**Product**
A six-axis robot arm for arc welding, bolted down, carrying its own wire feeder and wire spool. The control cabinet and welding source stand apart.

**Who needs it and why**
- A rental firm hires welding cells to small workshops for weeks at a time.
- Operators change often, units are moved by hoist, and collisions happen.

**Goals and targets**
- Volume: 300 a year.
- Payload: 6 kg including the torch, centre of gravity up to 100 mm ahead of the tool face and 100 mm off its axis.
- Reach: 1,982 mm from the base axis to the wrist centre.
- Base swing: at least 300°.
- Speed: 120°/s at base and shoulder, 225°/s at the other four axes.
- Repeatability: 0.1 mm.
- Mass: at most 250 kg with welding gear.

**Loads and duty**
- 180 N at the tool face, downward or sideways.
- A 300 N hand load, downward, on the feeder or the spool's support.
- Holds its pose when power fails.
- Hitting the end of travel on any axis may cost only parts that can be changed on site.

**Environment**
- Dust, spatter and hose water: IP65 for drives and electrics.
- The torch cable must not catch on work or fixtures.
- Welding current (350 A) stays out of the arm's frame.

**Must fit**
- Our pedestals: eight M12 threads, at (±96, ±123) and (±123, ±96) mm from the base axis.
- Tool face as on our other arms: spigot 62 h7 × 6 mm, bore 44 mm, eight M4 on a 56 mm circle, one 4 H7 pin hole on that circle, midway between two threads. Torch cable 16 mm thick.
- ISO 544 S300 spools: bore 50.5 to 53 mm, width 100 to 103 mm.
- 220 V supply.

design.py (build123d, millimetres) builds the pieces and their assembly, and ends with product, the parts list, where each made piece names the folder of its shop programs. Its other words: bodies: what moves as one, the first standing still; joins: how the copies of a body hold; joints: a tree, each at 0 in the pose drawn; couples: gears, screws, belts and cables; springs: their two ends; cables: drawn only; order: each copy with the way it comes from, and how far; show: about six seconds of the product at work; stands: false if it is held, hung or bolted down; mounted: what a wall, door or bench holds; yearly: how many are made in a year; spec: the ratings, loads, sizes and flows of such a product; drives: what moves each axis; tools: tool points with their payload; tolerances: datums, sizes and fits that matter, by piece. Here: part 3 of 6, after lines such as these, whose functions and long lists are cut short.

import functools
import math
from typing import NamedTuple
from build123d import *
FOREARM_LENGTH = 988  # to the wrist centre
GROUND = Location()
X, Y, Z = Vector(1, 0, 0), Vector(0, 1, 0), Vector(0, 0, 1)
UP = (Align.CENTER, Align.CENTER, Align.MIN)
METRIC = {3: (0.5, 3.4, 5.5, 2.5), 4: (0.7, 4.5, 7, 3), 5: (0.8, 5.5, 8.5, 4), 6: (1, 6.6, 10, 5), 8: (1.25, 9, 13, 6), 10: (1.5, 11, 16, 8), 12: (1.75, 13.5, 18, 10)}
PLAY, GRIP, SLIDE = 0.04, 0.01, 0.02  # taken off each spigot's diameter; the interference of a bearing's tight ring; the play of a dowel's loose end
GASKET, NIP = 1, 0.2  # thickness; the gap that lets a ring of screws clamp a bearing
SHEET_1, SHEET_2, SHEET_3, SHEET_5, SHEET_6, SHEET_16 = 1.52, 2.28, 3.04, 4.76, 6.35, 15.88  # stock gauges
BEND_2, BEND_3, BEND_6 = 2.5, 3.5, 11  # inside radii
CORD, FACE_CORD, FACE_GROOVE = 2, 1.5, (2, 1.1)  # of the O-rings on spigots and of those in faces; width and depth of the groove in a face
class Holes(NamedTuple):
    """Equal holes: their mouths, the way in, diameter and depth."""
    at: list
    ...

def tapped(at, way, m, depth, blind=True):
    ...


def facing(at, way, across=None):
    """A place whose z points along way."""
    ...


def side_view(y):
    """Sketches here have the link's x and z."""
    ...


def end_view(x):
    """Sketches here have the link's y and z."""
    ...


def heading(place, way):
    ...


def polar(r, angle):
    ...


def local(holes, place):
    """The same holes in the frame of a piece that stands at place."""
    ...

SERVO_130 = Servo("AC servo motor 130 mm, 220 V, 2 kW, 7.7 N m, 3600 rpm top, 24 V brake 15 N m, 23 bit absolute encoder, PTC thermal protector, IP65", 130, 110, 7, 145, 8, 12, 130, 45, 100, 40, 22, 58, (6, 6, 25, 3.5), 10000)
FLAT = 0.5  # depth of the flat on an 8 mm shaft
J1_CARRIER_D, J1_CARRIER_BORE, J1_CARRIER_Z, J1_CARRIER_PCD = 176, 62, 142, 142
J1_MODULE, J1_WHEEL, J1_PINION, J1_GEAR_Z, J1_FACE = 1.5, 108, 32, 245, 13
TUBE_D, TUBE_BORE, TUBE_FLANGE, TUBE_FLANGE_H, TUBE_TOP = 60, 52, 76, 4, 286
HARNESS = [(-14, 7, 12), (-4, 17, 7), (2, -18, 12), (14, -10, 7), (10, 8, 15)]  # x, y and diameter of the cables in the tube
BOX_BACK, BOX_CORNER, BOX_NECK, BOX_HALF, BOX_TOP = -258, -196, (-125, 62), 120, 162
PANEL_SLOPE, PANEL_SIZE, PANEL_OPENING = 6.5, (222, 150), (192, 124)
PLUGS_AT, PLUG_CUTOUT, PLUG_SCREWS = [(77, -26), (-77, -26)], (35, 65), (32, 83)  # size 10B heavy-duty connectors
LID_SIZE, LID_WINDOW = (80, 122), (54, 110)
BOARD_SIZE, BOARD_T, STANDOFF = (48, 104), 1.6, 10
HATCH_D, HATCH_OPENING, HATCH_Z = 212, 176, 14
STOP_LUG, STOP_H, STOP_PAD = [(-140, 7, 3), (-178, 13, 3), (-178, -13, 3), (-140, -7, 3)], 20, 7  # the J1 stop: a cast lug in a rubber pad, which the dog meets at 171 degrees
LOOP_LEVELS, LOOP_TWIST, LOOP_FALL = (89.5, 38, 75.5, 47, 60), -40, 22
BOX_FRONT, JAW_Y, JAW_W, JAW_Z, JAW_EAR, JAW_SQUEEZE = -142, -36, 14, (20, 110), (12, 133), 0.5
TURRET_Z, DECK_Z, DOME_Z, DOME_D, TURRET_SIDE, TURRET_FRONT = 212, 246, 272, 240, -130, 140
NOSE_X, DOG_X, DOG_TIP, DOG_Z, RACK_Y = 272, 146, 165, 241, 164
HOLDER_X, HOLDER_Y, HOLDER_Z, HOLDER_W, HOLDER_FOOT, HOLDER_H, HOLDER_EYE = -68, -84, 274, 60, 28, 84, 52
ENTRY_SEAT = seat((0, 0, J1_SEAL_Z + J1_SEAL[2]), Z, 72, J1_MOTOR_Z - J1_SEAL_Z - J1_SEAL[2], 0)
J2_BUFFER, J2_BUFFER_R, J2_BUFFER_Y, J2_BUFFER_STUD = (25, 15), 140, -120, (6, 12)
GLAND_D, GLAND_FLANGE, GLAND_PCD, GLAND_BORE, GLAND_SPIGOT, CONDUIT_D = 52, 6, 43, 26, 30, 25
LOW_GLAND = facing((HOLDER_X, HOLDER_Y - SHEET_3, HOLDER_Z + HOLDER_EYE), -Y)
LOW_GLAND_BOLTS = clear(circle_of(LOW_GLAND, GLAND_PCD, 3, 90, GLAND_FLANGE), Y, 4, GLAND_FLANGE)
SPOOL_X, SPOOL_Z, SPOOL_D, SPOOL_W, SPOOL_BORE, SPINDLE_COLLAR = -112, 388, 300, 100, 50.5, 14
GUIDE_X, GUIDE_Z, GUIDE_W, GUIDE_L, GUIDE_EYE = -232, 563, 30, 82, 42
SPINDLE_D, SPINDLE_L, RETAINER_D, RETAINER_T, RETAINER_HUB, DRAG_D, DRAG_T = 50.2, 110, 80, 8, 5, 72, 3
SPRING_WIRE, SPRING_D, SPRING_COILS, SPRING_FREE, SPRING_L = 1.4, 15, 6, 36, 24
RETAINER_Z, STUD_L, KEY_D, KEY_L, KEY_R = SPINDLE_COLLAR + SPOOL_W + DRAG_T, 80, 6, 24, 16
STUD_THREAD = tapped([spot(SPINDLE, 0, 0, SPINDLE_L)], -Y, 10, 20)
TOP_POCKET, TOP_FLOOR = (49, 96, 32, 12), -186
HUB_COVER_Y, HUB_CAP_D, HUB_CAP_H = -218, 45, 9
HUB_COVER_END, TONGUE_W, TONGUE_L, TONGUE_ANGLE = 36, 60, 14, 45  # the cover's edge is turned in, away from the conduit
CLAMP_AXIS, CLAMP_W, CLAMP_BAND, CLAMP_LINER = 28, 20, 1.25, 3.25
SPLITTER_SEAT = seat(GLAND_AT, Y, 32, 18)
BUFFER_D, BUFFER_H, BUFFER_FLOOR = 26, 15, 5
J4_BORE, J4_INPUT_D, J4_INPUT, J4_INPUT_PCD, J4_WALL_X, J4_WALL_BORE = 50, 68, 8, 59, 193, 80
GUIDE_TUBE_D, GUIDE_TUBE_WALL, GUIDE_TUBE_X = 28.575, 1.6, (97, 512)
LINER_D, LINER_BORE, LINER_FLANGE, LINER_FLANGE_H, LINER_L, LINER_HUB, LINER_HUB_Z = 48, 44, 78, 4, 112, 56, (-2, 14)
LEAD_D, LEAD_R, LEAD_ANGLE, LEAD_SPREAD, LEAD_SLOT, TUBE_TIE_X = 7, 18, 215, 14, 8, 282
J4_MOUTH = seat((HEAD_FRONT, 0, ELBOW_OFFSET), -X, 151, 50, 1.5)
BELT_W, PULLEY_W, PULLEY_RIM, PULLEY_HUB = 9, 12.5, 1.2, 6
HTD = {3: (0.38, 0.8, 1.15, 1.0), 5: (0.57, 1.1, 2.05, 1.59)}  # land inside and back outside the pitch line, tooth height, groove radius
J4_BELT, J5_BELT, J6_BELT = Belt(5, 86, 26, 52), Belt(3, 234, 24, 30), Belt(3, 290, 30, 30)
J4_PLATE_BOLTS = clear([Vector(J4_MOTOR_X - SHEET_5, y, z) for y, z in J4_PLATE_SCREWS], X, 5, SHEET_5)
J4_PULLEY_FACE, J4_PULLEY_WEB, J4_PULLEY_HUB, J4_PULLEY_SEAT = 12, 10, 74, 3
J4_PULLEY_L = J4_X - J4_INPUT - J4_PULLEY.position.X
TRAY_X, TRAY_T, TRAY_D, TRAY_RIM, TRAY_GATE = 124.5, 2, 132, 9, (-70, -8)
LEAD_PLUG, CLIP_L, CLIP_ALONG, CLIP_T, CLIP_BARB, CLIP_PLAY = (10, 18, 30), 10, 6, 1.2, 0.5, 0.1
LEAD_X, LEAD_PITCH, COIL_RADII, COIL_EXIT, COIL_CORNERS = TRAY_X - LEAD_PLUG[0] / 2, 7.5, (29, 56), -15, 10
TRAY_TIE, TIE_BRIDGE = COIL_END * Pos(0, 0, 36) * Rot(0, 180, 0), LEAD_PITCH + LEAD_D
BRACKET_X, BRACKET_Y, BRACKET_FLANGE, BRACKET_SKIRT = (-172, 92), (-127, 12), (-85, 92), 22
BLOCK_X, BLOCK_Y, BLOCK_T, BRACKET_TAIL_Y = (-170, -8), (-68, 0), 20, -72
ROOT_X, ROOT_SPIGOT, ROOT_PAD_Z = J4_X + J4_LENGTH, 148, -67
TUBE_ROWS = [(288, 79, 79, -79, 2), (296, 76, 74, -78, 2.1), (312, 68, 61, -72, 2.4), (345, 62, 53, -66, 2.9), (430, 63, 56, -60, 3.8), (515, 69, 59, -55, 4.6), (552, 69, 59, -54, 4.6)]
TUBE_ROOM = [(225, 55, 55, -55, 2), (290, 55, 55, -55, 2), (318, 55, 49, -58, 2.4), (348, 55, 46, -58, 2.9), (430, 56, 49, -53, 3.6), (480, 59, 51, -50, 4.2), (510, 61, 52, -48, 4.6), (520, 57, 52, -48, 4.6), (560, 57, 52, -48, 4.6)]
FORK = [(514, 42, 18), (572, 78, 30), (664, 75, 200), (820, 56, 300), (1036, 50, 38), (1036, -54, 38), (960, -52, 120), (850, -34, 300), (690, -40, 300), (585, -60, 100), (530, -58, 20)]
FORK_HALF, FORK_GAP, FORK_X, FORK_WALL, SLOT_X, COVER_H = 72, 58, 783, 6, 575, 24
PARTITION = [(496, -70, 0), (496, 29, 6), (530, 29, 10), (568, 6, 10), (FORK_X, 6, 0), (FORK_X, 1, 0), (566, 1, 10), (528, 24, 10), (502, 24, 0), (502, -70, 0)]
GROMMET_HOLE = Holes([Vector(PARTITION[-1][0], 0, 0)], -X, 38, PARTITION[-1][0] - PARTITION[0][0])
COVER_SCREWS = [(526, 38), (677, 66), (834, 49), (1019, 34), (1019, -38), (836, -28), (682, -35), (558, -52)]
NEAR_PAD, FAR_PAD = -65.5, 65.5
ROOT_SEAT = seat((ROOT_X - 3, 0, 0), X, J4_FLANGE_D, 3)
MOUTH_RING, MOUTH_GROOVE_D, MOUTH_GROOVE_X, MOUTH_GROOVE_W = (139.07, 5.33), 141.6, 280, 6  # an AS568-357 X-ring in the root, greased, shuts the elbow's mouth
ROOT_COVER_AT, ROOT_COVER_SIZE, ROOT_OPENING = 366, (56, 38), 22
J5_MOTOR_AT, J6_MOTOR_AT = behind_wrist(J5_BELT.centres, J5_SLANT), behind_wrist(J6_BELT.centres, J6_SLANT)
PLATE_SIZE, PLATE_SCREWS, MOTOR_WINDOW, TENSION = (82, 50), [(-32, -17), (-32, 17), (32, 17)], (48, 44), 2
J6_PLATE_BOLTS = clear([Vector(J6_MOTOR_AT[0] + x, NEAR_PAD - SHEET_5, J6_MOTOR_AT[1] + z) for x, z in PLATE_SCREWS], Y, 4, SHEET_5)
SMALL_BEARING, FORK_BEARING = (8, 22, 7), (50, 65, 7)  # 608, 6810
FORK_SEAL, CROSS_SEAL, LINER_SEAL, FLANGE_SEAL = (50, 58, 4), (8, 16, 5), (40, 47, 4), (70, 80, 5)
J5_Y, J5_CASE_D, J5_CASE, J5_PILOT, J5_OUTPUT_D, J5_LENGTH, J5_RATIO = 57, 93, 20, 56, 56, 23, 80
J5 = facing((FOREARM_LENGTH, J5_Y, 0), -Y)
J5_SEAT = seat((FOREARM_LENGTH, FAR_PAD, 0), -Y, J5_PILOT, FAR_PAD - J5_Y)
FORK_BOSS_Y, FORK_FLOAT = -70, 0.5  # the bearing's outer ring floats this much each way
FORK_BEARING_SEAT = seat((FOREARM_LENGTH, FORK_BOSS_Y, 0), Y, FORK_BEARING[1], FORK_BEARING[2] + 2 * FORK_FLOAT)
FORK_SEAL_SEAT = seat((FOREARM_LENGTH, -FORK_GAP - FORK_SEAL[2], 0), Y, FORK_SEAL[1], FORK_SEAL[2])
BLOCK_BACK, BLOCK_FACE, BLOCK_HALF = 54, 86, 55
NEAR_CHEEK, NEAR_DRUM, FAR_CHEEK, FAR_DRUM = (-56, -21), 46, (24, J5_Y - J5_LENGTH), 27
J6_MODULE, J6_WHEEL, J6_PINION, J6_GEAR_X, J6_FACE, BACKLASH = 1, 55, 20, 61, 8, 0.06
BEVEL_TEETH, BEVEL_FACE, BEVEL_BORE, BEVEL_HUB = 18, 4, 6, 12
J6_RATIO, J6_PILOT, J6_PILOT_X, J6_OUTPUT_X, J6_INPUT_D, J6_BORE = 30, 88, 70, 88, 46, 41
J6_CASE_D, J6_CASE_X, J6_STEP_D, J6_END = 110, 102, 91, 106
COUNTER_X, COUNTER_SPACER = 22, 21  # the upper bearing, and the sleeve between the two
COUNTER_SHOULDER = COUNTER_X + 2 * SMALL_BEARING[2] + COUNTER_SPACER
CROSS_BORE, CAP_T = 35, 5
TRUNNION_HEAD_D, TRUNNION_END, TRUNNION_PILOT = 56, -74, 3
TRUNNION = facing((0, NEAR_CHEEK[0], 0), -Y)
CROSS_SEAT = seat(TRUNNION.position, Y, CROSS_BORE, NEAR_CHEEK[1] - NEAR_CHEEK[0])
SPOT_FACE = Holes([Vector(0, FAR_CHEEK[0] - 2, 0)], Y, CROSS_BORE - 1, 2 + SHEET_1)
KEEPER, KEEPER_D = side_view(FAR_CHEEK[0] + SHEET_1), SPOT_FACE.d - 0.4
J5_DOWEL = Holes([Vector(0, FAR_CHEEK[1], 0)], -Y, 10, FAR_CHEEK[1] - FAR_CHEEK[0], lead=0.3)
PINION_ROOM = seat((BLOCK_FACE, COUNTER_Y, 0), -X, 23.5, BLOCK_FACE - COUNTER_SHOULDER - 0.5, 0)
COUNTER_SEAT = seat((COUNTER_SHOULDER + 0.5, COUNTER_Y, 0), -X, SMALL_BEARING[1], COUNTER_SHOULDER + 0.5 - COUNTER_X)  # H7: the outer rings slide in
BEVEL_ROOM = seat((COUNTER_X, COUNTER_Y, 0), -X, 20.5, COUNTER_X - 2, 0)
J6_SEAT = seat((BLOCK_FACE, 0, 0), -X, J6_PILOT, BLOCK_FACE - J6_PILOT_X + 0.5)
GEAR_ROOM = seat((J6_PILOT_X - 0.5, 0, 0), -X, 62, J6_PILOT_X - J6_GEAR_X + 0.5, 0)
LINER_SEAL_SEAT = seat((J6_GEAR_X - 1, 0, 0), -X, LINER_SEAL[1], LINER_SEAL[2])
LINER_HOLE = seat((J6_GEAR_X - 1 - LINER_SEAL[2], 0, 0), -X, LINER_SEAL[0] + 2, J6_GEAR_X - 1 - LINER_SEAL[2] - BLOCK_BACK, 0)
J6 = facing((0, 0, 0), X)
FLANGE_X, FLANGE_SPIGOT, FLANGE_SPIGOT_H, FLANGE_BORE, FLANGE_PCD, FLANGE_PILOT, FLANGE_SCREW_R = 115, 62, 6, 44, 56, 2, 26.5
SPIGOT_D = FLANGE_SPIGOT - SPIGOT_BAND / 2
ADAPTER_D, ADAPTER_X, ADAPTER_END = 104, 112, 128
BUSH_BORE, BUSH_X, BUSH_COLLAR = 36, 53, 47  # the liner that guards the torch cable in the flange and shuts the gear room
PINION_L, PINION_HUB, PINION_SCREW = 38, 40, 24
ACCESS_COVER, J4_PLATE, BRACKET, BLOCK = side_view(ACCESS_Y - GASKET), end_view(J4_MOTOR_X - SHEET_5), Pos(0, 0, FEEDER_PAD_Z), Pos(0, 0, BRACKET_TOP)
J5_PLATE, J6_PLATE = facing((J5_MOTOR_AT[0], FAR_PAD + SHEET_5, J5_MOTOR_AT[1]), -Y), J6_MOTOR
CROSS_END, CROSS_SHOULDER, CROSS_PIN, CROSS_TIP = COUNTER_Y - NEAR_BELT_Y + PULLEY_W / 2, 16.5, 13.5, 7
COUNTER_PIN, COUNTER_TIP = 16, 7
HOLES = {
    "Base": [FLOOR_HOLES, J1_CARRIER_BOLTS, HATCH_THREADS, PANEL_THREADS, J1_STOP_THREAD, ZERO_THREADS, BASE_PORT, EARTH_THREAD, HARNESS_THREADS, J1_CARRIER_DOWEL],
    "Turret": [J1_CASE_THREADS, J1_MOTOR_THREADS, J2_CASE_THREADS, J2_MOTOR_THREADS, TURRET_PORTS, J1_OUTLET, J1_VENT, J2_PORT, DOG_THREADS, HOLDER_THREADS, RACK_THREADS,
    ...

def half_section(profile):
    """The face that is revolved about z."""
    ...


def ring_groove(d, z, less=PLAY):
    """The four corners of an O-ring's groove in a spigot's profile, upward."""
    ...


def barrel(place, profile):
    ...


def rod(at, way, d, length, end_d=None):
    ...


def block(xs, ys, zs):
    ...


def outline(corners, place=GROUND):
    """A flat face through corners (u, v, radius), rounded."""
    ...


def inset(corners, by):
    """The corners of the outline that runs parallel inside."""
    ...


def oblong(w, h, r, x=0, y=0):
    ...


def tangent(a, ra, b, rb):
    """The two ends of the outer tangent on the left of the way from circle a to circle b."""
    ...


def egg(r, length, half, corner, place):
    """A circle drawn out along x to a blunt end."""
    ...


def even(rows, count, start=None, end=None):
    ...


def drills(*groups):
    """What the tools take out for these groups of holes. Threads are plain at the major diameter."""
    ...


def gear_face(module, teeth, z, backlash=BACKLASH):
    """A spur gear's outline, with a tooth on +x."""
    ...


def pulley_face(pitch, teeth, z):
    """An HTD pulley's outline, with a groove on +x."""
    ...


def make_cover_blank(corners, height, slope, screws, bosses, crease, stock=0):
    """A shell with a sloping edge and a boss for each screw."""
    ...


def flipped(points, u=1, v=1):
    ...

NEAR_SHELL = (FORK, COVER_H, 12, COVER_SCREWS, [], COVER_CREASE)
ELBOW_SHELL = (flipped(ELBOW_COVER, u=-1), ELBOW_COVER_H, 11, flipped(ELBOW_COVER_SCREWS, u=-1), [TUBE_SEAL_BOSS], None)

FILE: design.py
@functools.cache
def make_near_cover():
    with BuildPart() as cover:
        add(make_cover_blank(*NEAR_SHELL))
        add(drills(*HOLES["Near cover"]), mode=Mode.SUBTRACT)
    return cover.part


def make_far_cover():
    with BuildPart() as cover:
        add(mirror(make_near_cover(), Plane.XZ, mode=Mode.PRIVATE))
    return cover.part


def make_elbow_cover():
    with BuildPart() as cover:
        add(make_cover_blank(*ELBOW_SHELL))
        add(drills(*HOLES["Elbow cover"]), mode=Mode.SUBTRACT)
    return cover.part


def make_gasket(corners, width, screws):
    with BuildPart() as gasket:
        with BuildSketch():
            add(outline(corners))
            add(outline(inset(corners, width)), mode=Mode.SUBTRACT)
            with Locations(screws):
                Circle(5.5)
                Circle(2.5, mode=Mode.SUBTRACT)
        extrude(amount=GASKET, dir=Z)
    return gasket.part


def make_forearm_gasket():
    return make_gasket(FORK, FORK_WALL, COVER_SCREWS)


def make_elbow_gasket():
    return make_gasket(ELBOW_SHELL[0], 8, ELBOW_SHELL[3])


# ================================================================ forearm
def tube_section(x, half, top, bottom, full, draft=0.03):
    """A rounded section that leans in from y = 0 to both sides."""
    halves = []
    for side in (1, -1):
        points = []
        for k in range(13):
            c, s = polar(1, 15 * k)
            reach = (abs(c) ** full + abs(s) ** full) ** (-1 / full)
            y = half * reach * s * (0 < k < 12)
            points.append((x, side * y, (top + bottom) / 2 + ((top - bottom) / 2 - draft * (full - 2) / 2 * y) * reach * c))
        lean = draft * (full - 2) / 2
        halves.append(Edge.make_spline(points, [Vector(0, side, -lean), Vector(0, -side, -lean)]))
    return Face(Wire(halves))


def side_pocket(floor):
    """The tray under a cover, with the bosses of the cover's screws."""
    side = math.copysign(1, floor)
    with BuildPart() as pocket:
        loft([outline(inset(FORK, FORK_WALL + 0.8), side_view(floor)), outline(inset(FORK, FORK_WALL), side_view(side * (FORK_HALF + 4)))], ruled=True)
        add([rod((x, floor - side, z), Y * side, 15, 26, 13.5) for x, z in COVER_SCREWS], mode=Mode.SUBTRACT)
    return pocket.part


def make_forearm_outside():
    web = FORK_GAP + FORK_WALL
    with BuildPart() as forearm:
        loft([tube_section(*row) for row in even(TUBE_ROWS, 23)])
        add(rod((ROOT_X - 3, 0, 0), X, ROOT_SPIGOT, TUBE_ROWS[0][0] - ROOT_X + 3))
        loft([outline(inset(FORK, by), side_view(y)) for by, y in ((0, -FORK_HALF), (-2, 0), (0, FORK_HALF))], ruled=True)
        extrude(outline(oblong(ROOT_COVER_SIZE[0] + 4, ROOT_COVER_SIZE[1] + 4, 8, ROOT_COVER_AT), Pos(0, 0, ROOT_PAD_Z)), 18, Z)
        add([side_pocket(web), side_pocket(-web)], mode=Mode.SUBTRACT)
        # machined pads under the motor plates, the J5 screws and the fork bearing
        extrude(outline(oblong(PLATE_SIZE[0] + 4, PLATE_SIZE[1] - 2, 5, *J5_MOTOR_AT), side_view(FAR_PAD)), 3, -Y)
        extrude(outline(oblong(PLATE_SIZE[0] + 4, PLATE_SIZE[1] - 2, 5, *J6_MOTOR_AT), side_view(NEAR_PAD)), 3, Y)
        add([rod((FOREARM_LENGTH, FAR_PAD, 0), -Y, 86, 3), rod(FORK_BEARING_SEAT.at[0], Y, 76, 7, 77)])
    return forearm.part


def make_forearm_room():
    with BuildPart() as room:
        extrude(outline(inset(FORK, FORK_WALL - 1), side_view(-FORK_GAP)), 2 * FORK_GAP, Y)
        add(block((FORK_X - FORK_WALL, 1100), (-100, 100), (-100, 100)), mode=Mode.SUBTRACT)
        add(block((SLOT_X, FORK_X + 30), (-FORK_GAP, FORK_GAP), (-100, PARTITION[5][1])))  # the torch cable's channel, open below
        loft([tube_section(*row, 0) for row in TUBE_ROOM], ruled=True)
        extrude(outline(PARTITION, side_view(-100)), 200, Y, mode=Mode.SUBTRACT)
        add(drills(GROMMET_HOLE))
        extrude(outline([(FORK_X, -FORK_GAP, 20), (1070, -FORK_GAP, 0), (1070, FORK_GAP, 0), (FORK_X, FORK_GAP, 20)], Pos(0, 0, -100)), 200, Z)
        add(rod(J5.position, Y, J5_CASE_D - 3, 2), mode=Mode.SUBTRACT)
        add(rod((ROOT_COVER_AT, 0, -90), Z, ROOT_OPENING, 45))
        add([rod((FOREARM_LENGTH, 50, 0), Y, J5_PILOT - 7, 40), rod((FOREARM_LENGTH, -50, 0), -Y, FORK_SEAL[1] - 5, 40)])
    return room.part


def make_forearm():
    with BuildPart() as forearm:
        add(make_forearm_outside())
        add(make_forearm_room(), mode=Mode.SUBTRACT)
        extrude(outline(oblong(*MOTOR_WINDOW, 6, *J5_MOTOR_AT), side_view(FAR_PAD)), 9, -Y, mode=Mode.SUBTRACT)
        extrude(outline(oblong(*MOTOR_WINDOW, 6, *J6_MOTOR_AT), side_view(NEAR_PAD)), 9, Y, mode=Mode.SUBTRACT)
        add(barrel(end_view(MOUTH_GROOVE_X - MOUTH_GROOVE_W / 2), [(MOUTH_GROOVE_D, 0), (J4_MOUTH.d, 0), (J4_MOUTH.d, MOUTH_GROOVE_W), (MOUTH_GROOVE_D, MOUTH_GROOVE_W)]), mode=Mode.SUBTRACT)  # for the X-ring
        add(drills(ROOT_SEAT, J5_SEAT, FORK_BEARING_SEAT, FORK_SEAL_SEAT), mode=Mode.SUBTRACT)
        add(drills(*HOLES["Forearm"]), mode=Mode.SUBTRACT)
    return forearm.part


# ================================================================ wrist
def cheek(r, half, place):
    """A drum on the J5 axis, drawn out to the block."""
    p, q = tangent((0, 0), r, (BLOCK_BACK + 4, half), 0)
    return place * Face(Wire([Edge.make_three_point_arc((p.X, -p.Y), (-r, 0), p), Edge.make_line(p, q), Edge.make_line(q, (q.X, -q.Y)), Edge.make_line((q.X, -q.Y), (p.X, -p.Y))]))


def make_wrist_outside():
    section = [(-BLOCK_HALF, -BLOCK_HALF, 34), (BLOCK_HALF, -BLOCK_HALF, 53), (BLOCK_HALF, BLOCK_HALF, 53), (-BLOCK_HALF, BLOCK_HALF, 34)]
    with BuildPart() as wrist:
        extrude(cheek(NEAR_DRUM, BLOCK_HALF - 2, side_view(NEAR_CHEEK[1])), BLOCK_HALF + 5 + NEAR_CHEEK[1], -Y)
        extrude(cheek(FAR_DRUM, 42, side_view(FAR_CHEEK[1] - 1)), FAR_CHEEK[1] - FAR_CHEEK[0], -Y)
        extrude(outline(oblong(130, 130, 0), end_view(BLOCK_BACK)), BLOCK_FACE - BLOCK_BACK, X)
        extrude(outline(section, end_view(-60)), 160, X, mode=Mode.INTERSECT)
        add([rod(TRUNNION.position, Y, 54, 8), rod((0, FAR_CHEEK[1], 0), -Y, 2 * FAR_DRUM - 4, 2)])
    return wrist.part


def make_wrist_room():
    with BuildPart() as room:
        add(barrel(J6, [(0, BLOCK_BACK - 0.5), (37, BLOCK_BACK - 0.5), (37, 62), (56, 62), (56, 72), (82, 72), (82, 100), (0, 100)]))
        add(rod((0, -65, 0), Y, CROSS_BORE - 6, 44))
    return room.part


def make_wrist_housing():
    with BuildPart() as wrist:
        add(make_wrist_outside())
        add(make_wrist_room(), mode=Mode.SUBTRACT)
        for holes in (J6_SEAT, GEAR_ROOM, LINER_SEAL_SEAT, LINER_HOLE, CROSS_SEAT, PINION_ROOM, COUNTER_SEAT, BEVEL_ROOM, SPOT_FACE):
            add(drills(holes), mode=Mode.SUBTRACT)
        add(drills(*HOLES["Wrist housing"]), mode=Mode.SUBTRACT)
    return wrist.part


# ================================================================ sheet and plate
def upstand(place, width, thickness, radius, leg):
    """A square bend and its leg. The sheet comes in along x, folds toward y and is width long along z."""
    out = radius + thickness
    section = outline([(-1, 0, 0), (out, 0, out), (out, leg, 0), (radius, leg, 0), (radius, thickness, radius), (-1, thickness, 0)], place)
    return Solid.extrude(section, heading(place, Z) * width)


def make_plate(name, corners, thickness, windows=()):
    with BuildPart() as plate:
        extrude(outline(corners), thickness, Z)
        for window in windows:
            extrude(outline(window), thickness, Z, mode=Mode.SUBTRACT)
        add(drills(*HOLES[name]), mode=Mode.SUBTRACT)
    return plate.part


def make_connector_plate():
    return make_plate("Connector plate", oblong(*PANEL_SIZE, 6), SHEET_5, [oblong(*PLUG_CUTOUT, 2, *at) for at in PLUGS_AT] + [oblong(*LID_WINDOW, 4)])


def make_connector_gasket():
    return make_plate("Connector gasket", oblong(*PANEL_SIZE, 6), GASKET, [oblong(*PANEL_OPENING, 8)])


def make_battery_lid():
    return make_plate("Battery lid", oblong(*LID_SIZE, 5), SHEET_2)


def make_lid_gasket():
    """It lines the whole lid, and so seals the standoffs' screws too."""
    return make_plate("Lid gasket", oblong(*LID_SIZE, 5), GASKET)


def make_battery_board():
    return make_plate("Battery board", oblong(*BOARD_SIZE, 0), BOARD_T)


def make_hatch():
    with BuildPart() as hatch:
        Cylinder(HATCH_D / 2 - 1, SHEET_2, align=UP)
        add(drills(*HOLES["Hatch"]), mode=Mode.SUBTRACT)
    return hatch.part


def make_hatch_gasket():
    with BuildPart() as gasket:
        Cylinder(HATCH_D / 2 - 1, GASKET, align=UP)
        Hole(HATCH_OPENING / 2 - 1)
        add(drills(*HOLES["Hatch gasket"]), mode=Mode.SUBTRACT)
    return gasket.part


FIXED_JAW = [(JAW_Y, JAW_Z[0], 0), (JAW_Y + JAW_W, JAW_Z[0], 2), (JAW_Y + JAW_W, JAW_Z[1] + 2, 3), (JAW_EAR[0], JAW_Z[1] + 2, 3), (*JAW_EAR, 3), (JAW_Y, JAW_EAR[1], 3)]
LOOSE_JAW = [(JAW_Y - JAW_W, JAW_Z[0], 2), (JAW_Y, JAW_Z[0], 0), (JAW_Y, JAW_Z[1], 0), (JAW_Y - JAW_W, JAW_Z[1], 2)]


def jaw_face(corners):
    """Shut on each other, the jaws squeeze every cable's jacket."""
    with BuildSketch(mode=Mode.PRIVATE) as jaw:
        add(outline(corners))
        for (_, _, d), level in zip(HARNESS, LOOP_LEVELS):
            with Locations((JAW_Y, level)):
                Circle((d - JAW_SQUEEZE) / 2, mode=Mode.SUBTRACT)
    return jaw.sketch.face()


def make_jaw(name, corners):
    with BuildPart() as jaw:
        extrude(jaw_face(corners), SHEET_16, Z)
        add(drills(*HOLES[name]), mode=Mode.SUBTRACT)
    return jaw.part


def make_fixed_jaw():
    return make_jaw("Fixed jaw", FIXED_JAW)


def make_loose_jaw():
    return make_jaw("Loose jaw", LOOSE_JAW)


ZERO_TICK = (144, 153)


def make_zero_plate():
    with BuildPart() as plate:
        add(make_plate("Zero plate", [(-14, 133, 2), (14, 133, 2), (14, 147, 3), (6, 154, 3), (-6, 154, 3), (-14, 147, 3)], SHEET_3))
        add(block((-0.15, 0.15), ZERO_TICK, (SHEET_3 - 0.3, SHEET_3)), mode=Mode.SUBTRACT)  # the zero mark
    return plate.part


def make_stop_dog():
    """It bears the drive's peak torque, and bends to take up a crash at full speed."""
    side = [(8, DOG_TIP, 2), (8, BOX_TOP + STOP_H + 1, 20), (14, TURRET_Z, 20), (26, DOG_Z - 11, 8), (43, DOG_Z - 11, 4), (43, DOG_Z + 11, 4)]
    return make_plate("Stop dog", side + flipped(side[::-1], u=-1), SHEET_16)

def make_stop_pad():
    with BuildPart() as pad:
        extrude(outline(inset(STOP_LUG, -STOP_PAD)), STOP_H, Z)
        extrude(outline(STOP_LUG), STOP_H, Z, mode=Mode.SUBTRACT)
    return pad.part


HOLDER_CORNER = 14


def make_conduit_holder():
    with BuildPart() as holder:
        flat = SHEET_3 + BEND_3
        add(block((-HOLDER_W / 2, HOLDER_W / 2), (-HOLDER_FOOT, -flat), (0, SHEET_3)))
        add(upstand(facing((-HOLDER_W / 2, -flat, 0), X), HOLDER_W, SHEET_3, BEND_3, HOLDER_H))
        fillet(holder.edges().filter_by(Axis.Y).group_by(Axis.Z)[-1], HOLDER_CORNER)
        add(drills(*HOLES["Conduit holder"]), mode=Mode.SUBTRACT)
    return holder.part


GUIDE_FOLD = GUIDE_Z - SHEET_6 - BEND_6
RACK_OUTLINE = [(GUIDE_X + GUIDE_W, GUIDE_FOLD, 0), (GUIDE_X, GUIDE_FOLD, 0), (GUIDE_X, 490, 30), (-156, 376, 60), (-128, 214, 8), (-26, 214, 8), (-26, 284, 30), (-62, 420, 40), (GUIDE_X + GUIDE_W, 505, 20)]


def make_spool_bracket():
    with BuildPart() as bracket:
        extrude(outline(RACK_OUTLINE), SHEET_6, Z)
        add(upstand(facing((GUIDE_X + GUIDE_W, GUIDE_FOLD, SHEET_6), -X), GUIDE_W, SHEET_6, BEND_6, GUIDE_L))
        add(drills(*HOLES["Spool bracket"]), mode=Mode.SUBTRACT)
    return bracket.part


def make_drag_ring():
    with BuildPart() as ring:
        Cylinder(DRAG_D / 2, DRAG_T, align=UP)
        Hole(SPOOL_BORE / 2)
    return ring.part


def make_brake_spring():
    with BuildPart() as spring:
        Cylinder(SPRING_D / 2, SPRING_L, align=UP)
        Hole(SPRING_D / 2 - SPRING_WIRE)
    return spring.part


TONGUE_FOLD = HUB_COVER_END + 1


def hub_cover_face():
    return egg(TOP_POCKET[0] - 0.5, HUB_COVER_END, 42, 6, GROUND)


def make_hub_cover():
    reach, way = math.tan(math.radians(TONGUE_ANGLE / 2)), Vector(polar(1, -TONGUE_ANGLE))
    inner, outer = ([(0, z, 0), (TONGUE_FOLD + r * reach, z, r), (TONGUE_FOLD + r * reach + way.X * (r * reach + TONGUE_L), z + way.Y * (r * reach + TONGUE_L), 0)] for z, r in ((0, BEND_2), (SHEET_2, BEND_2 + SHEET_2)))
    with BuildPart() as cover:
        extrude(hub_cover_face(), SHEET_2, Z)
        extrude(outline(inner + outer[::-1], side_view(-TONGUE_W / 2)), TONGUE_W, Y)
        add(drills(*HOLES["Hub cover"]), mode=Mode.SUBTRACT)
    return cover.part


ACCESS_OUTLINE = [(222, 175, 2), (222, 133, 2), (258, 133, 2), (258, 143, 2), (285, 143, 2), (285, 175, 2)]


def make_access_cover():
    return make_plate("Access cover", ACCESS_OUTLINE, SHEET_2)


def make_access_gasket():
    return make_plate("Access gasket", ACCESS_OUTLINE, GASKET)


def make_root_cover():
    return make_plate("Root cover", oblong(*ROOT_COVER_SIZE, 7), SHEET_2)


def make_root_gasket():
    return make_plate("Root gasket", oblong(*ROOT_COVER_SIZE, 7), GASKET)


def make_dowel_keeper():
    with BuildPart() as keeper:
        Cylinder(KEEPER_D / 2, SHEET_1, align=UP)
        add(drills(*HOLES["Dowel keeper"]), mode=Mode.SUBTRACT)
    return keeper.part


def make_motor_plate(name, corners, thickness, bolts, along):
    """Its slots let the motor slide to tighten the belt."""
    with BuildPart() as plate:
        add(make_plate(name, corners, thickness))
        with BuildSketch():
            with Locations([(p.X, p.Y) for p in bolts.at]):
                SlotCenterToCenter(2 * TENSION, bolts.d, along, mode=Mode.ADD)
        extrude(amount=thickness, mode=Mode.SUBTRACT)
    return plate.part


def make_j4_motor_plate():
    corners = [(-42, 73, 6), (21, 73, 6), (36, 97, 6), (36, 157, 5), (-42, 157, 5)]
    return make_motor_plate("J4 motor plate", corners, SHEET_5, local(J4_PLATE_BOLTS, J4_PLATE), 90)


def make_wrist_motor_plate():
    return make_motor_plate("Wrist motor plate", oblong(*PLATE_SIZE, 5), SHEET_5, local(J6_PLATE_BOLTS, J6_PLATE), 0)


BRACKET_FOLDS = (BRACKET_Y[0] + SHEET_3 + BEND_3, BRACKET_Y[1] - SHEET_3 - BEND_3)
BRACKET_OUTLINE = [(BRACKET_X[1], BRACKET_FOLDS[1], 0), (BRACKET_X[0], BRACKET_FOLDS[1], 0), (BRACKET_X[0], BRACKET_TAIL_Y, 5), (BRACKET_FLANGE[0] - 25, BRACKET_TAIL_Y, 10),
                   (BRACKET_FLANGE[0], -104, 10), (BRACKET_FLANGE[0], BRACKET_FOLDS[0], 0), (BRACKET_X[1], BRACKET_FOLDS[0], 0)]


def make_feeder_bracket():
    with BuildPart() as bracket:
        extrude(outline(BRACKET_OUTLINE), SHEET_3, Z)
        add(upstand(facing((BRACKET_FLANGE[0], BRACKET_FOLDS[0], SHEET_3), X, -Y), BRACKET_FLANGE[1] - BRACKET_FLANGE[0], SHEET_3, BEND_3, BRACKET_SKIRT))
        add(upstand(facing((BRACKET_X[1], BRACKET_FOLDS[1], SHEET_3), -X, Y), BRACKET_X[1] - BRACKET_X[0], SHEET_3, BEND_3, BRACKET_SKIRT))
        add(drills(*HOLES["Feeder bracket"]), mode=Mode.SUBTRACT)
    return bracket.part


def make_insulating_block():
    return make_plate("Insulating block", [(x, y, 4) for x, y in zip(BLOCK_X + BLOCK_X[::-1], (BLOCK_Y[0],) * 2 + (BLOCK_Y[1],) * 2)], BLOCK_T)


# ================================================================ turned pieces; profiles: (diameter, z, chamfer)
def tip_d(module, teeth):
    return module * (teeth + 2)


TUBE_L, TUBE_COLLAR = TUBE_TOP - J1_CARRIER_Z, 14
SMALL_SEAT, PULLEY_JOURNAL = SMALL_BEARING[1], SMALL_BEARING[0] - 0.01  # H7: the standing outer rings slide in, and so does the pulley on its end
SMALL_JOURNAL, FORK_JOURNAL = SMALL_BEARING[0] + 0.009, FORK_BEARING[0] + 0.02  # ground to m5
J4_PULLEY_D = J4_BELT.pitch * J4_BELT.large / math.pi - 2 * HTD[J4_BELT.pitch][0]
J4_WEB_Z, J4_PULLEY_END = J4_PULLEY_L - J4_PULLEY_WEB, J4_PULLEY_L + J4_PULLEY_SEAT
TRUNNION_NECK, TRUNNION_L, CROSS_BEARINGS = NEAR_CHEEK[0] - FORK_BOSS_Y - FORK_FLOAT, NEAR_CHEEK[0] - TRUNNION_END, (-2, 11)
CROSS_LAND, BEVEL_SEAT, J6_GEAR_BORE, FLANGE_BACK = CROSS_BEARINGS[0] + SMALL_BEARING[2], BEVEL_BORE - SLIDE, J6_INPUT_D - 3 * GRIP, J6_END - FLANGE_PILOT
CROSS_STEP = CROSS_SHOULDER + CROSS_BEARINGS[1] - CROSS_BEARINGS[0] + SMALL_BEARING[2]
PROFILES = {
    "Cable tube": [(TUBE_BORE, -TUBE_FLANGE_H, 1.5), (TUBE_FLANGE - PLAY, -TUBE_FLANGE_H, 0.5), (TUBE_FLANGE - PLAY, 0, 0.5), (J1_CARRIER_BORE - PLAY, 0), (J1_CARRIER_BORE - PLAY, TUBE_COLLAR, 0.5), (TUBE_D, TUBE_COLLAR),
                   (TUBE_D, TUBE_L, 1.5), (TUBE_BORE, TUBE_L, 1.5)],
    "J1 pinion": [(SERVO_130.shaft + 0.02, 0, 0.5), (tip_d(J1_MODULE, J1_PINION), 0), (tip_d(J1_MODULE, J1_PINION), J1_FACE), (PINION_HUB, J1_FACE), (PINION_HUB, PINION_L, 1), (SERVO_130.shaft + 0.02, PINION_L, 0.5)],
    "Spool spindle": [(0, 0), (RETAINER_D, 0, 1), (RETAINER_D, SPINDLE_COLLAR, 1), (SPINDLE_D, SPINDLE_COLLAR), (SPINDLE_D, SPINDLE_L, 2), (0, SPINDLE_L)],
    "Spool retainer": [(0, -RETAINER_HUB), (SPINDLE_D, -RETAINER_HUB, 1), (SPINDLE_D, 0), (RETAINER_D, 0, 0.5), (RETAINER_D, RETAINER_T, 1), (0, RETAINER_T)],
    "Hub cap": [(METRIC[6][1], 0), (HUB_CAP_D, 0), (HUB_CAP_D, HUB_CAP_H, 2), (11, HUB_CAP_H), (11, 2), (METRIC[6][1], 2)],
    "J4 pulley": [(J4_PULLEY_HUB - 7, 0, 0.5), (J4_PULLEY_D, 0), (J4_PULLEY_D, J4_PULLEY_FACE), (J4_PULLEY_HUB, J4_PULLEY_FACE), (J4_PULLEY_HUB, J4_PULLEY_END, 0.5), (J4_INPUT_D, J4_PULLEY_END, 0.5),
                  (J4_INPUT_D, J4_PULLEY_L), (J4_BORE, J4_PULLEY_L), (J4_BORE, J4_WEB_Z), (J4_PULLEY_HUB - 7, J4_WEB_Z)],
    "Cable liner": [(LINER_BORE, -LINER_L, 0.8), (LINER_D, -LINER_L, 0.5), (LINER_D, 0), (LINER_FLANGE, 0), (LINER_FLANGE, LINER_FLANGE_H, 0.5), (LINER_HUB, LINER_FLANGE_H), (LINER_HUB, LINER_HUB_Z[1], 0.5),
                    (28.7, LINER_HUB_Z[1], 0.5), (28.7, LINER_HUB_Z[0], 0.5), (LINER_BORE, LINER_HUB_Z[0])],
    "Guide tube": [(GUIDE_TUBE_D - 2 * GUIDE_TUBE_WALL, GUIDE_TUBE_X[0], 0.5), (GUIDE_TUBE_D, GUIDE_TUBE_X[0], 0.8), (GUIDE_TUBE_D, GUIDE_TUBE_X[1], 0.8), (GUIDE_TUBE_D - 2 * GUIDE_TUBE_WALL, GUIDE_TUBE_X[1], 0.5)],
    "Trunnion": [(SMALL_SEAT, -TRUNNION_PILOT, 0.3), (CROSS_BORE - PLAY, -TRUNNION_PILOT, 0.5), (CROSS_BORE - PLAY, 0), (FORK_JOURNAL, 0, 1), (FORK_JOURNAL, TRUNNION_NECK), (TRUNNION_HEAD_D, TRUNNION_NECK),
                 (TRUNNION_HEAD_D, TRUNNION_L, 0.5), (SMALL_SEAT, TRUNNION_L, 0.3), (SMALL_SEAT, CROSS_BEARINGS[1]), (CROSS_SEAL[1], CROSS_BEARINGS[1]), (CROSS_SEAL[1], CROSS_LAND, 0.4), (SMALL_SEAT, CROSS_LAND)],
    "Cross shaft": [(0, CROSS_TIP), (BEVEL_SEAT, CROSS_TIP, 0.3), (BEVEL_SEAT, CROSS_SHOULDER), (SMALL_JOURNAL, CROSS_SHOULDER, 0.3), (SMALL_JOURNAL, CROSS_STEP), (PULLEY_JOURNAL, CROSS_STEP),
                    (PULLEY_JOURNAL, CROSS_END, 0.5), (0, CROSS_END)],
    "Countershaft": [(0, COUNTER_TIP), (BEVEL_SEAT, COUNTER_TIP, 0.3), (BEVEL_SEAT, COUNTER_X), (SMALL_JOURNAL, COUNTER_X, 0.3), (SMALL_JOURNAL, COUNTER_SHOULDER), (13, COUNTER_SHOULDER), (13, J6_GEAR_X),
                     (tip_d(J6_MODULE, J6_PINION), J6_GEAR_X), (tip_d(J6_MODULE, J6_PINION), J6_GEAR_X + J6_FACE), (0, J6_GEAR_X + J6_FACE)],
    "Bearing spacer": [(18, 0, 0.3), (SMALL_BEARING[1] - PLAY, 0, 0.5), (SMALL_BEARING[1] - PLAY, COUNTER_SPACER, 0.5), (18, COUNTER_SPACER, 0.3)],
    "J6 gear": [(J6_GEAR_BORE, J6_GEAR_X, 0.5), (tip_d(J6_MODULE, J6_WHEEL), J6_GEAR_X), (tip_d(J6_MODULE, J6_WHEEL), J6_GEAR_X + J6_FACE), (J6_GEAR_BORE, J6_GEAR_X + J6_FACE, 0.5)],
    "Tool flange": [(FLANGE_SPIGOT, FLANGE_BACK + NIP, 0.3), (FLANGE_SEAL[0], FLANGE_BACK + NIP, 0.5), (FLANGE_SEAL[0], FLANGE_X - FLANGE_SPIGOT_H, 0.3),
                    (SPIGOT_D, FLANGE_X - FLANGE_SPIGOT_H), (SPIGOT_D, FLANGE_X, 0.3), (FLANGE_BORE, FLANGE_X, 0.5), (FLANGE_BORE, J6_END), (FLANGE_SPIGOT, J6_END)],
    "Torch adapter": [(FLANGE_SPIGOT, ADAPTER_X, 0.5), (ADAPTER_D, ADAPTER_X, 1), (ADAPTER_D, ADAPTER_END, 1), (FLANGE_BORE - 4, ADAPTER_END, 0.5), (FLANGE_BORE - 4, FLANGE_X, 0.5), (FLANGE_SPIGOT, FLANGE_X)],
    "Flange liner": [(BUSH_BORE, BUSH_X, 1), (LINER_SEAL[0], BUSH_X, 0.8), (LINER_SEAL[0], FLANGE_BACK), (BUSH_COLLAR - NIP, FLANGE_BACK), (BUSH_COLLAR - NIP, J6_END), (BUSH_BORE, J6_END, 0.8)],
}
GROOVES = {"Cable tube": (J1_CARRIER_BORE, TUBE_COLLAR / 2)}  # for an O-ring: the diameter that it seals, and z
FLATS = {"Cross shaft": (CROSS_END - PULLEY_W + 1, CROSS_END)}
PINION_KEYWAY = SERVO_130.shaft / 2 + SERVO_130.key[1] - SERVO_130.key[3] + 0.3


def make_turned(name, teeth=None, width=0):
    """teeth: the outline that is cut over this width."""
    with BuildPart() as piece:
        revolve(half_section(PROFILES[name]), Axis.Z)
        if teeth:
            extrude(Face(Wire.make_circle(100, Plane.XY.offset(teeth.center().Z)), [teeth.outer_wire()]), width, Z, mode=Mode.SUBTRACT)
        if name in GROOVES:
            revolve(half_section(ring_groove(*GROOVES[name], -2)), Axis.Z, mode=Mode.SUBTRACT)
        if name in FLATS:
            add(block((SMALL_BEARING[0] / 2 - FLAT, 9), (-9, 9), FLATS[name]), mode=Mode.SUBTRACT)
        if name in HOLES:
            add(drills(*HOLES[name]), mode=Mode.SUBTRACT)
    return piece.part


def make_cable_tube():
    return make_turned("Cable tube")


def make_j1_pinion():
    with BuildPart() as pinion:
        add(make_turned("J1 pinion", gear_face(J1_MODULE, J1_PINION, 0, 0.08), J1_FACE))
        add(block((0, PINION_KEYWAY), (-SERVO_130.key[0] / 2, SERVO_130.key[0] / 2), (0, PINION_L)), mode=Mode.SUBTRACT)
    return pinion.part


def make_spool_spindle():
    return make_turned("Spool spindle")


def make_spool_retainer():
    return make_turned("Spool retainer")


def make_hub_cap():
    return make_turned("Hub cap")


def make_j4_pulley():
    return make_turned("J4 pulley", pulley_face(J4_BELT.pitch, J4_BELT.large, 0), J4_PULLEY_FACE)


LEAD_NOTCH = polar(LEAD_R - 0.1, LEAD_SPREAD)  # it opens into the hub's bore; the centre of one of its outer corners


def make_cable_liner():
    with BuildPart() as liner:
        add(make_turned("Cable liner"))
        with BuildSketch(Pos(0, 0, LINER_HUB_Z[0]) * Rot(0, 0, LEAD_ANGLE)):
            RectangleRounded(LEAD_NOTCH[0] + LEAD_SLOT / 2, 2 * LEAD_NOTCH[1] + LEAD_SLOT, LEAD_SLOT / 2, align=(Align.MIN, Align.CENTER))
        extrude(amount=LINER_HUB_Z[1] - LINER_HUB_Z[0], mode=Mode.SUBTRACT)
    return liner.part


def make_guide_tube():
    return make_turned("Guide tube")


def make_trunnion():
    return make_turned("Trunnion")


def make_cross_shaft():
    return make_turned("Cross shaft")


def make_countershaft():
    return make_turned("Countershaft", gear_face(J6_MODULE, J6_PINION, J6_GEAR_X), J6_FACE)


def make_bearing_spacer():
    return make_turned("Bearing spacer")


def make_j6_gear():
    return make_turned("J6 gear", gear_face(J6_MODULE, J6_WHEEL, J6_GEAR_X), J6_FACE)


def make_tool_flange():
    return make_turned("Tool flange")


def make_flange_liner():
    return make_turned("Flange liner")


def make_torch_adapter():
    return make_turned("Torch adapter")


# ================================================================ standard parts
def hexagon(key, z):
    return outline([(*polar(key / math.sqrt(3), 60 * k), 0) for k in range(6)], Pos(0, 0, z))


def make_round(profile, *holes):
    with BuildPart() as part:
        revolve(half_section(profile), Axis.Z)
        if holes:
            add(drills(*holes), mode=Mode.SUBTRACT)
    return part.part


@functools.cache
def make_screw(m, length):  # ISO 4762
    _, _, head, key = METRIC[m]
    with BuildPart() as screw:
        revolve(half_section([(0, -length), (m, -length, min(0.12 * m, 0.6)), (m, 0), (head, 0), (head, m, 0.08 * m), (0, m)]), Axis.Z)
        extrude(hexagon(key, m), 0.55 * m, -Z, mode=Mode.SUBTRACT)
    return screw.part


@functools.cache
def make_set_screw(m, length):  # ISO 4026, and the DIN 906 plug
    with BuildPart() as screw:
        revolve(half_section([(0, -length), (m, -length, min(0.12 * m, 0.6)), (m, 0), (0, 0)]), Axis.Z)
        extrude(hexagon(m / 2, 0), 0.39 * length, -Z, mode=Mode.SUBTRACT)
    return screw.part


@functools.cache
def make_pin(d, length):  # ISO 2338
    return make_round([(0, 0), (d, 0, d / 10), (d, length, d / 10), (0, length)])


DIAMOND_LAND, DIAMOND_RELIEF = 0.2, 30  # the land's share of the diameter, and the angle of the flats
DIAMOND_GRIP = {3: 0.01, 4: 0.016, 5: 0.016, 6: 0.016, 8: 0.02, 10: 0.02}  # p6 on the shank, so that the pin stays as it is set


@functools.cache
def make_diamond_pin(d, length):
    """Its shank is pressed in; its head is relieved to two lands, toward +x and -x."""
    land, shank = DIAMOND_LAND * d / 2, d + DIAMOND_GRIP[d]
    ridge = land + d / 2 * math.tan(math.radians(DIAMOND_RELIEF))
    with BuildPart() as pin:
        revolve(half_section([(0, 0), (d - PLAY, 0, d / 10), (d - PLAY, d), (shank, d), (shank, length, d / 10), (0, length)]), Axis.Z)
        with BuildSketch():
            Circle(d)
            Polygon((d / 2, -land), (d / 2, land), (0, ridge), (-d / 2, land), (-d / 2, -land), (0, -ridge), mode=Mode.SUBTRACT)
        extrude(amount=d, mode=Mode.SUBTRACT)
    return pin.part


PULL_PIN_D, PULL_PIN_L = J5_DOWEL.d - 0.01, 16  # g6
PULL_THREAD = tapped([Vector(0, 0, PULL_PIN_L)], -Z, 6, 10)


def make_pull_pin():  # a screw draws it out when the wrist is to come off
    return make_round([(0, 0), (PULL_PIN_D, 0, 1), (PULL_PIN_D, PULL_PIN_L, 0.5), (0, PULL_PIN_L)], PULL_THREAD)


SPRING_PIN_D, SPRING_PIN_L, SPRING_PIN_WALL, SPRING_PIN_SLOT = 2, 12, 0.4, 0.24


@functools.cache
def make_spring_pin():  # ISO 8752
    with BuildPart() as pin:
        with Locations((0, 0, -SPRING_PIN_L / 2)):
            Cylinder(SPRING_PIN_D / 2, SPRING_PIN_L)
            chamfer(pin.edges().filter_by(GeomType.CIRCLE), 0.45, SPRING_PIN_WALL / 2)
            Cylinder(SPRING_PIN_D / 2 - SPRING_PIN_WALL, SPRING_PIN_L, mode=Mode.SUBTRACT)
        with Locations((0, -SPRING_PIN_D / 2, -SPRING_PIN_L / 2)):
            Box(SPRING_PIN_SLOT, SPRING_PIN_D, SPRING_PIN_L, mode=Mode.SUBTRACT)
    return pin.part


# crimp ring terminal, M5
EARTH_HOLE = 5.3  # hole in the ring
EARTH_B = 9.5  # ring's outer diameter
EARTH_T = 0.8  # ring thickness
EARTH_F = 7.3  # from the stud's axis to the sleeve
EARTH_H = 10.5  # sleeve length
EARTH_BARREL = 4.0  # barrel's outer diameter; its bore is BARREL - 2 T
EARTH_BARRELL = 4.8  # barrel length
EARTH_SLEEVE = 4.9  # sleeve diameter before crimping


def make_earth_terminal():
    with BuildPart() as terminal:
        with BuildSketch():
            Circle(EARTH_B / 2)
            with Locations((EARTH_F / 2 - 0.1, 0)):
                Rectangle(EARTH_F - 0.2, 0.85 * EARTH_BARREL)  # the neck, which runs into the barrel
            Circle(EARTH_HOLE / 2, mode=Mode.SUBTRACT)
        extrude(amount=EARTH_T)
        with BuildSketch(Plane.YZ.offset(EARTH_F - 0.8)):
            with Locations((0, EARTH_BARREL / 2)):
                Circle(EARTH_BARREL / 2)
                Circle(EARTH_BARREL / 2 - EARTH_T, mode=Mode.SUBTRACT)
        extrude(amount=EARTH_BARRELL)
    return terminal.part


def make_earth_sleeve():
    with BuildPart() as sleeve:
        with BuildSketch(Plane.YZ.offset(EARTH_F)):
            with Locations((0, EARTH_BARREL / 2)):
                Circle(EARTH_SLEEVE / 2)
                Circle(EARTH_BARREL / 2 + 0.03, mode=Mode.SUBTRACT)
        extrude(amount=EARTH_H)
        fillet(sleeve.edges().filter_by(GeomType.CIRCLE).group_by(Axis.X)[-1].sort_by(SortBy.RADIUS)[-1], 0.2)
    return sleeve.part


def make_washer(bore, outside, thickness):
    return make_round([(bore, 0), (outside, 0), (outside, thickness), (bore, thickness)])


@functools.cache
def make_nut(m, key, height, collar=None):
    """collar: diameter and top of an ISO 10511 nut's insert."""
    with BuildPart() as nut:
        extrude(hexagon(key, 0), height, Z)
        revolve(half_section([(0, 0), (1.17 * key, 0, key / 14), (1.17 * key, height, key / 14), (0, height)]), Axis.Z, mode=Mode.INTERSECT)
        if collar:
            revolve(half_section([(0, height), (collar[0], height), (*collar, 0.5), (0, collar[1])]), Axis.Z)
        Hole(m / 2)
    return nut.part


def make_stud():
    return make_round([(0, -STUD_L), (STUD_THREAD.d, -STUD_L, 0.6), (STUD_THREAD.d, 0, 0.6), (0, 0)])


COUPLING_THREAD, COUPLING_SOCKET = 14, 8


def make_liner_coupling():
    """Its collet nut grips the wire's liner, and it keeps the live wire off the bracket."""
    with BuildPart() as coupling:
        revolve(half_section([(0, -COUPLING_THREAD), (12, -COUPLING_THREAD, 0.8), (12, 0), (14, 0), (14, 22, 1.5), (0, 22)]), Axis.Z)
        extrude(hexagon(17, 0), 6, Z)
        revolve(half_section([(0, -COUPLING_THREAD), (7, -COUPLING_THREAD), (3, 4 - COUPLING_THREAD), (3, COUPLING_SOCKET), (7, COUPLING_SOCKET), (7, 22), (0, 22)]), Axis.Z, mode=Mode.SUBTRACT)
    return coupling.part


STANDOFF_THREADS = [tapped([Vector(0, 0, 0)], Z, 3, STANDOFF / 2, False), tapped([Vector(0, 0, STANDOFF)], -Z, 3, STANDOFF / 2, False)]


@functools.cache
def make_standoff():
    with BuildPart() as standoff:
        extrude(hexagon(5.5, 0), STANDOFF, Z)
        Hole(1.5)
    return standoff.part


@functools.cache
def make_inner_ring(bore, outside, width):
    race = bore + 0.32 * (outside - bore)
    return make_round([(bore, 0, 0.2), (race, 0), (race, width), (bore, width, 0.2)])


@functools.cache
def make_outer_ring(bore, outside, width):
    """With its balls or rollers, cage and shields."""
    race, shoulder = bore + 0.32 * (outside - bore) + 0.06, bore + 0.7 * (outside - bore)
    return make_round([(race, 0.3), (shoulder, 0.3), (shoulder, 0), (outside, 0, 0.2), (outside, width, 0.2), (shoulder, width), (shoulder, width - 0.3), (race, width - 0.3)])


def make_shaft_seal(bore, outside, width):
    lip = bore + 0.3 * (outside - bore)
    return make_round([(outside, 0, 0.3), (outside, width), (bore + 1, width), (bore - 0.4, 0.3 * width), (bore + 1, 0.5), (lip, 0.5), (lip, width - 1.2), (outside - 2.4, width - 1.2), (outside - 2.4, 0)])


def make_sealing_cap():
    return make_round([(0, CAP_T), (CROSS_BORE, CAP_T, 0.4), (CROSS_BORE, 0), (CROSS_BORE - 3, 0), (CROSS_BORE - 3, CAP_T - 1.5), (0, CAP_T - 1.5)])


def make_o_ring(seat_d):
    with BuildPart() as ring:
        Torus(seat_d / 2 - CORD / 4, CORD / 2)
    return ring.part


def make_face_ring(bore):
    with BuildPart() as ring:
        Torus((bore + FACE_CORD) / 2, FACE_CORD / 2)
    return ring.part


def make_x_ring():
    """Stretched into its groove, with its section drawn free."""
    cord = MOUTH_RING[1]
    with BuildPart() as ring:
        with BuildSketch(Plane.XZ):
            with Locations(((MOUTH_GROOVE_D + J4_MOUTH.d) / 4, 0)):
                RectangleRounded(cord, cord, cord / 5)
                with PolarLocations(0.7 * cord, 4):
                    Circle(0.3 * cord, mode=Mode.SUBTRACT)
        revolve(axis=Axis.Z)
    return ring.part


@functools.cache
def make_buffer_stud():
    (d, _), (m, length) = J2_BUFFER, J2_BUFFER_STUD
    return make_round([(0, -length), (m, -length, 0.6), (m, 0), (d, 0), (d, 2), (0, 2)])


@functools.cache
def make_buffer_rubber():
    d, height = J2_BUFFER
    return make_round([(0, 2), (d, 2), (d, height, 1.5), (0, height)])


def make_buffer():
    return make_round([(METRIC[10][1], 0), (BUFFER_D, 0), (BUFFER_D, BUFFER_H, 1.5), (17, BUFFER_H), (17, BUFFER_FLOOR), (METRIC[10][1], BUFFER_FLOOR)])


GLAND_L = 16


def make_gland(spigot=0):
    """spigot: the length of the bush that lines the hole behind it"""
    bore = CONDUIT_D + 0.6
    back = [(bore, -spigot, 1), (GLAND_SPIGOT, -spigot, 0.5), (GLAND_SPIGOT, 0)] if spigot else [(bore, 0)]
    return make_round([*back, (GLAND_D, 0), (GLAND_D, GLAND_FLANGE, 1), (34, GLAND_FLANGE), (32, GLAND_L, 1.5), (bore, GLAND_L)], local(LOW_GLAND_BOLTS, LOW_GLAND))


CLAMP_BORE = CONDUIT_D + 2 * CLAMP_LINER
CLAMP_THREAD = tapped([Vector()], Z, 6, CLAMP_AXIS - CLAMP_BORE / 2, False)


@functools.cache
def make_clamp_band():
    """It stands on its boss nut; the conduit runs along x."""
    with BuildPart() as band:
        extrude(hexagon(10, 0), CLAMP_THREAD.depth + 1, Z)
        with BuildSketch(Plane.YZ):
            with Locations((0, CLAMP_AXIS)):
                Circle(CLAMP_BORE / 2 + CLAMP_BAND)
                Rectangle(CLAMP_BORE / 2 + 14, 4 * CLAMP_BAND, align=(Align.MAX, Align.CENTER))  # the ears
        extrude(amount=CLAMP_W / 2, both=True)
        add(rod((0, -CLAMP_BORE / 2 - 8, CLAMP_AXIS - 6), Z, 8, 12))  # the screw that closes them
        add(rod((-CLAMP_W, 0, CLAMP_AXIS), X, CLAMP_BORE, 2 * CLAMP_W), mode=Mode.SUBTRACT)
        add(drills(CLAMP_THREAD._replace(depth=CLAMP_AXIS)), mode=Mode.SUBTRACT)
    return band.part


@functools.cache
def make_clamp_liner():
    half = CLAMP_W / 2 + 1
    with BuildPart() as liner:
        add(barrel(facing((0, 0, CLAMP_AXIS), X), [(CONDUIT_D, -half, 1), (CLAMP_BORE, -half), (CLAMP_BORE, half), (CONDUIT_D, half, 1)]))
    return liner.part


TIE_W, TIE_T, TIE_HEAD = 4.8, 1.3, (8, 7.9, 5.6)


def make_tie(bundle):
    """A cable tie round the corners of this bundle; its head stands on the side toward +x."""
    side, middle = max(x for x, *_ in bundle) + TIE_T, (min(y for _, y, _ in bundle) + max(y for _, y, _ in bundle)) / 2
    with BuildPart() as tie:
        extrude(outline(inset(bundle, -TIE_T), Pos(0, 0, -TIE_W / 2)), TIE_W, Z)
        extrude(outline(oblong(*TIE_HEAD[:2], 1.6), facing((side - TIE_T, middle, 0), X)), TIE_HEAD[2], X)
        extrude(outline(bundle, Pos(0, 0, -TIE_W)), 2 * TIE_W, Z, mode=Mode.SUBTRACT)
    return tie.part


def make_tray_tie():
    low, high = -LEAD_D / 2, TRAY_X + TRAY_T - LEAD_X
    return make_tie([(-TIE_BRIDGE / 2, low, LEAD_D / 2), (TIE_BRIDGE / 2, low, LEAD_D / 2), (TIE_BRIDGE / 2, high, 0), (-TIE_BRIDGE / 2, high, 0)])

def make_tube_tie():
    """Round the guide tube, and the two leads on its side toward -x."""
    tube, lead, centre = GUIDE_TUBE_D / 2, LEAD_D / 2, Vector(polar(LEAD_R, 180 - LEAD_SPREAD))
    flip = lambda v: Vector(v.X, -v.Y)
    with BuildPart() as tie:
        add(block((0, tube + TIE_HEAD[2]), (-TIE_HEAD[0] / 2, TIE_HEAD[0] / 2), (-TIE_HEAD[1] / 2, TIE_HEAD[1] / 2)))
        for more, half, mode in ((TIE_T, TIE_W / 2, Mode.ADD), (0, TIE_W, Mode.SUBTRACT)):
            q, p = tangent(centre, lead + more, (0, 0), tube + more)
            tip = centre - X * (lead + more)
            bundle = Wire([Edge.make_three_point_arc(flip(p), (tube + more, 0), p), Edge.make_line(p, q), Edge.make_tangent_arc(q, q - p, tip), Edge.make_line(tip, flip(tip)),
                           Edge.make_tangent_arc(flip(tip), -Y, flip(q)), Edge.make_line(flip(q), flip(p))])
            extrude(Face(bundle), half, both=True, mode=mode)
    return tie.part


def make_grommet(hole, bore, *leads):
    """One that grips leads is drawn free: its hole squeezes it shut round them."""
    d, wall, lip = hole.d + 1.2 * bool(leads), hole.depth, 2.2
    profile = [(bore, lip), (d + 8, lip, 1), (d + 8, 0), (d, 0), (d, -wall), (d + 4, -wall), (d + 1, -wall - lip), (bore, -wall - lip)]
    return make_round(profile, *(Holes([Vector(-y, z, lip)], -Z, size, wall + 2 * lip) for y, z, size in leads))


SPLITTER_L = 8


def make_splitter():
    """The moulded end of the trunk, drawn free: its bore squeezes it tight."""
    return make_round([(0, -SPLITTER_L), (SPLITTER_SEAT.d + 1.6, -SPLITTER_L, 1), (SPLITTER_SEAT.d + 1.6, 0, 0.5), (0, 0)])


@functools.cache
def make_lead_plug():
    with BuildPart() as plug:
        extrude(outline(oblong(*LEAD_PLUG[:2], 0.5)), LEAD_PLUG[2] / 2, both=True)
    return plug.part


def make_cable_entry():
    """A split rubber plug, drawn free: its bore squeezes it shut round each cable."""
    plug, depth, lip = ENTRY_SEAT.d + 3.6, 12, 3
    return make_round([(0, -depth), (plug, -depth, 2.5), (plug, 0), (plug + 3, 0), (plug + 3, lip, 1), (0, lip)], *(Holes([Vector(x, y, lip)], -Z, d, depth + lip) for x, y, d in HARNESS))


SOCKET_FLANGE, SOCKET_H, SOCKET_INSERT, HOOD_H = (43, 93), 29, 16, 84


@functools.cache
def make_socket_gasket():
    with BuildPart() as gasket:
        with BuildSketch():
            RectangleRounded(*SOCKET_FLANGE, 5)
            RectangleRounded(*PLUG_CUTOUT, 2, mode=Mode.SUBTRACT)
            with GridLocations(*PLUG_SCREWS, 2, 2):
                Circle(METRIC[4][1] / 2, mode=Mode.SUBTRACT)
        extrude(amount=-GASKET)
    return gasket.part
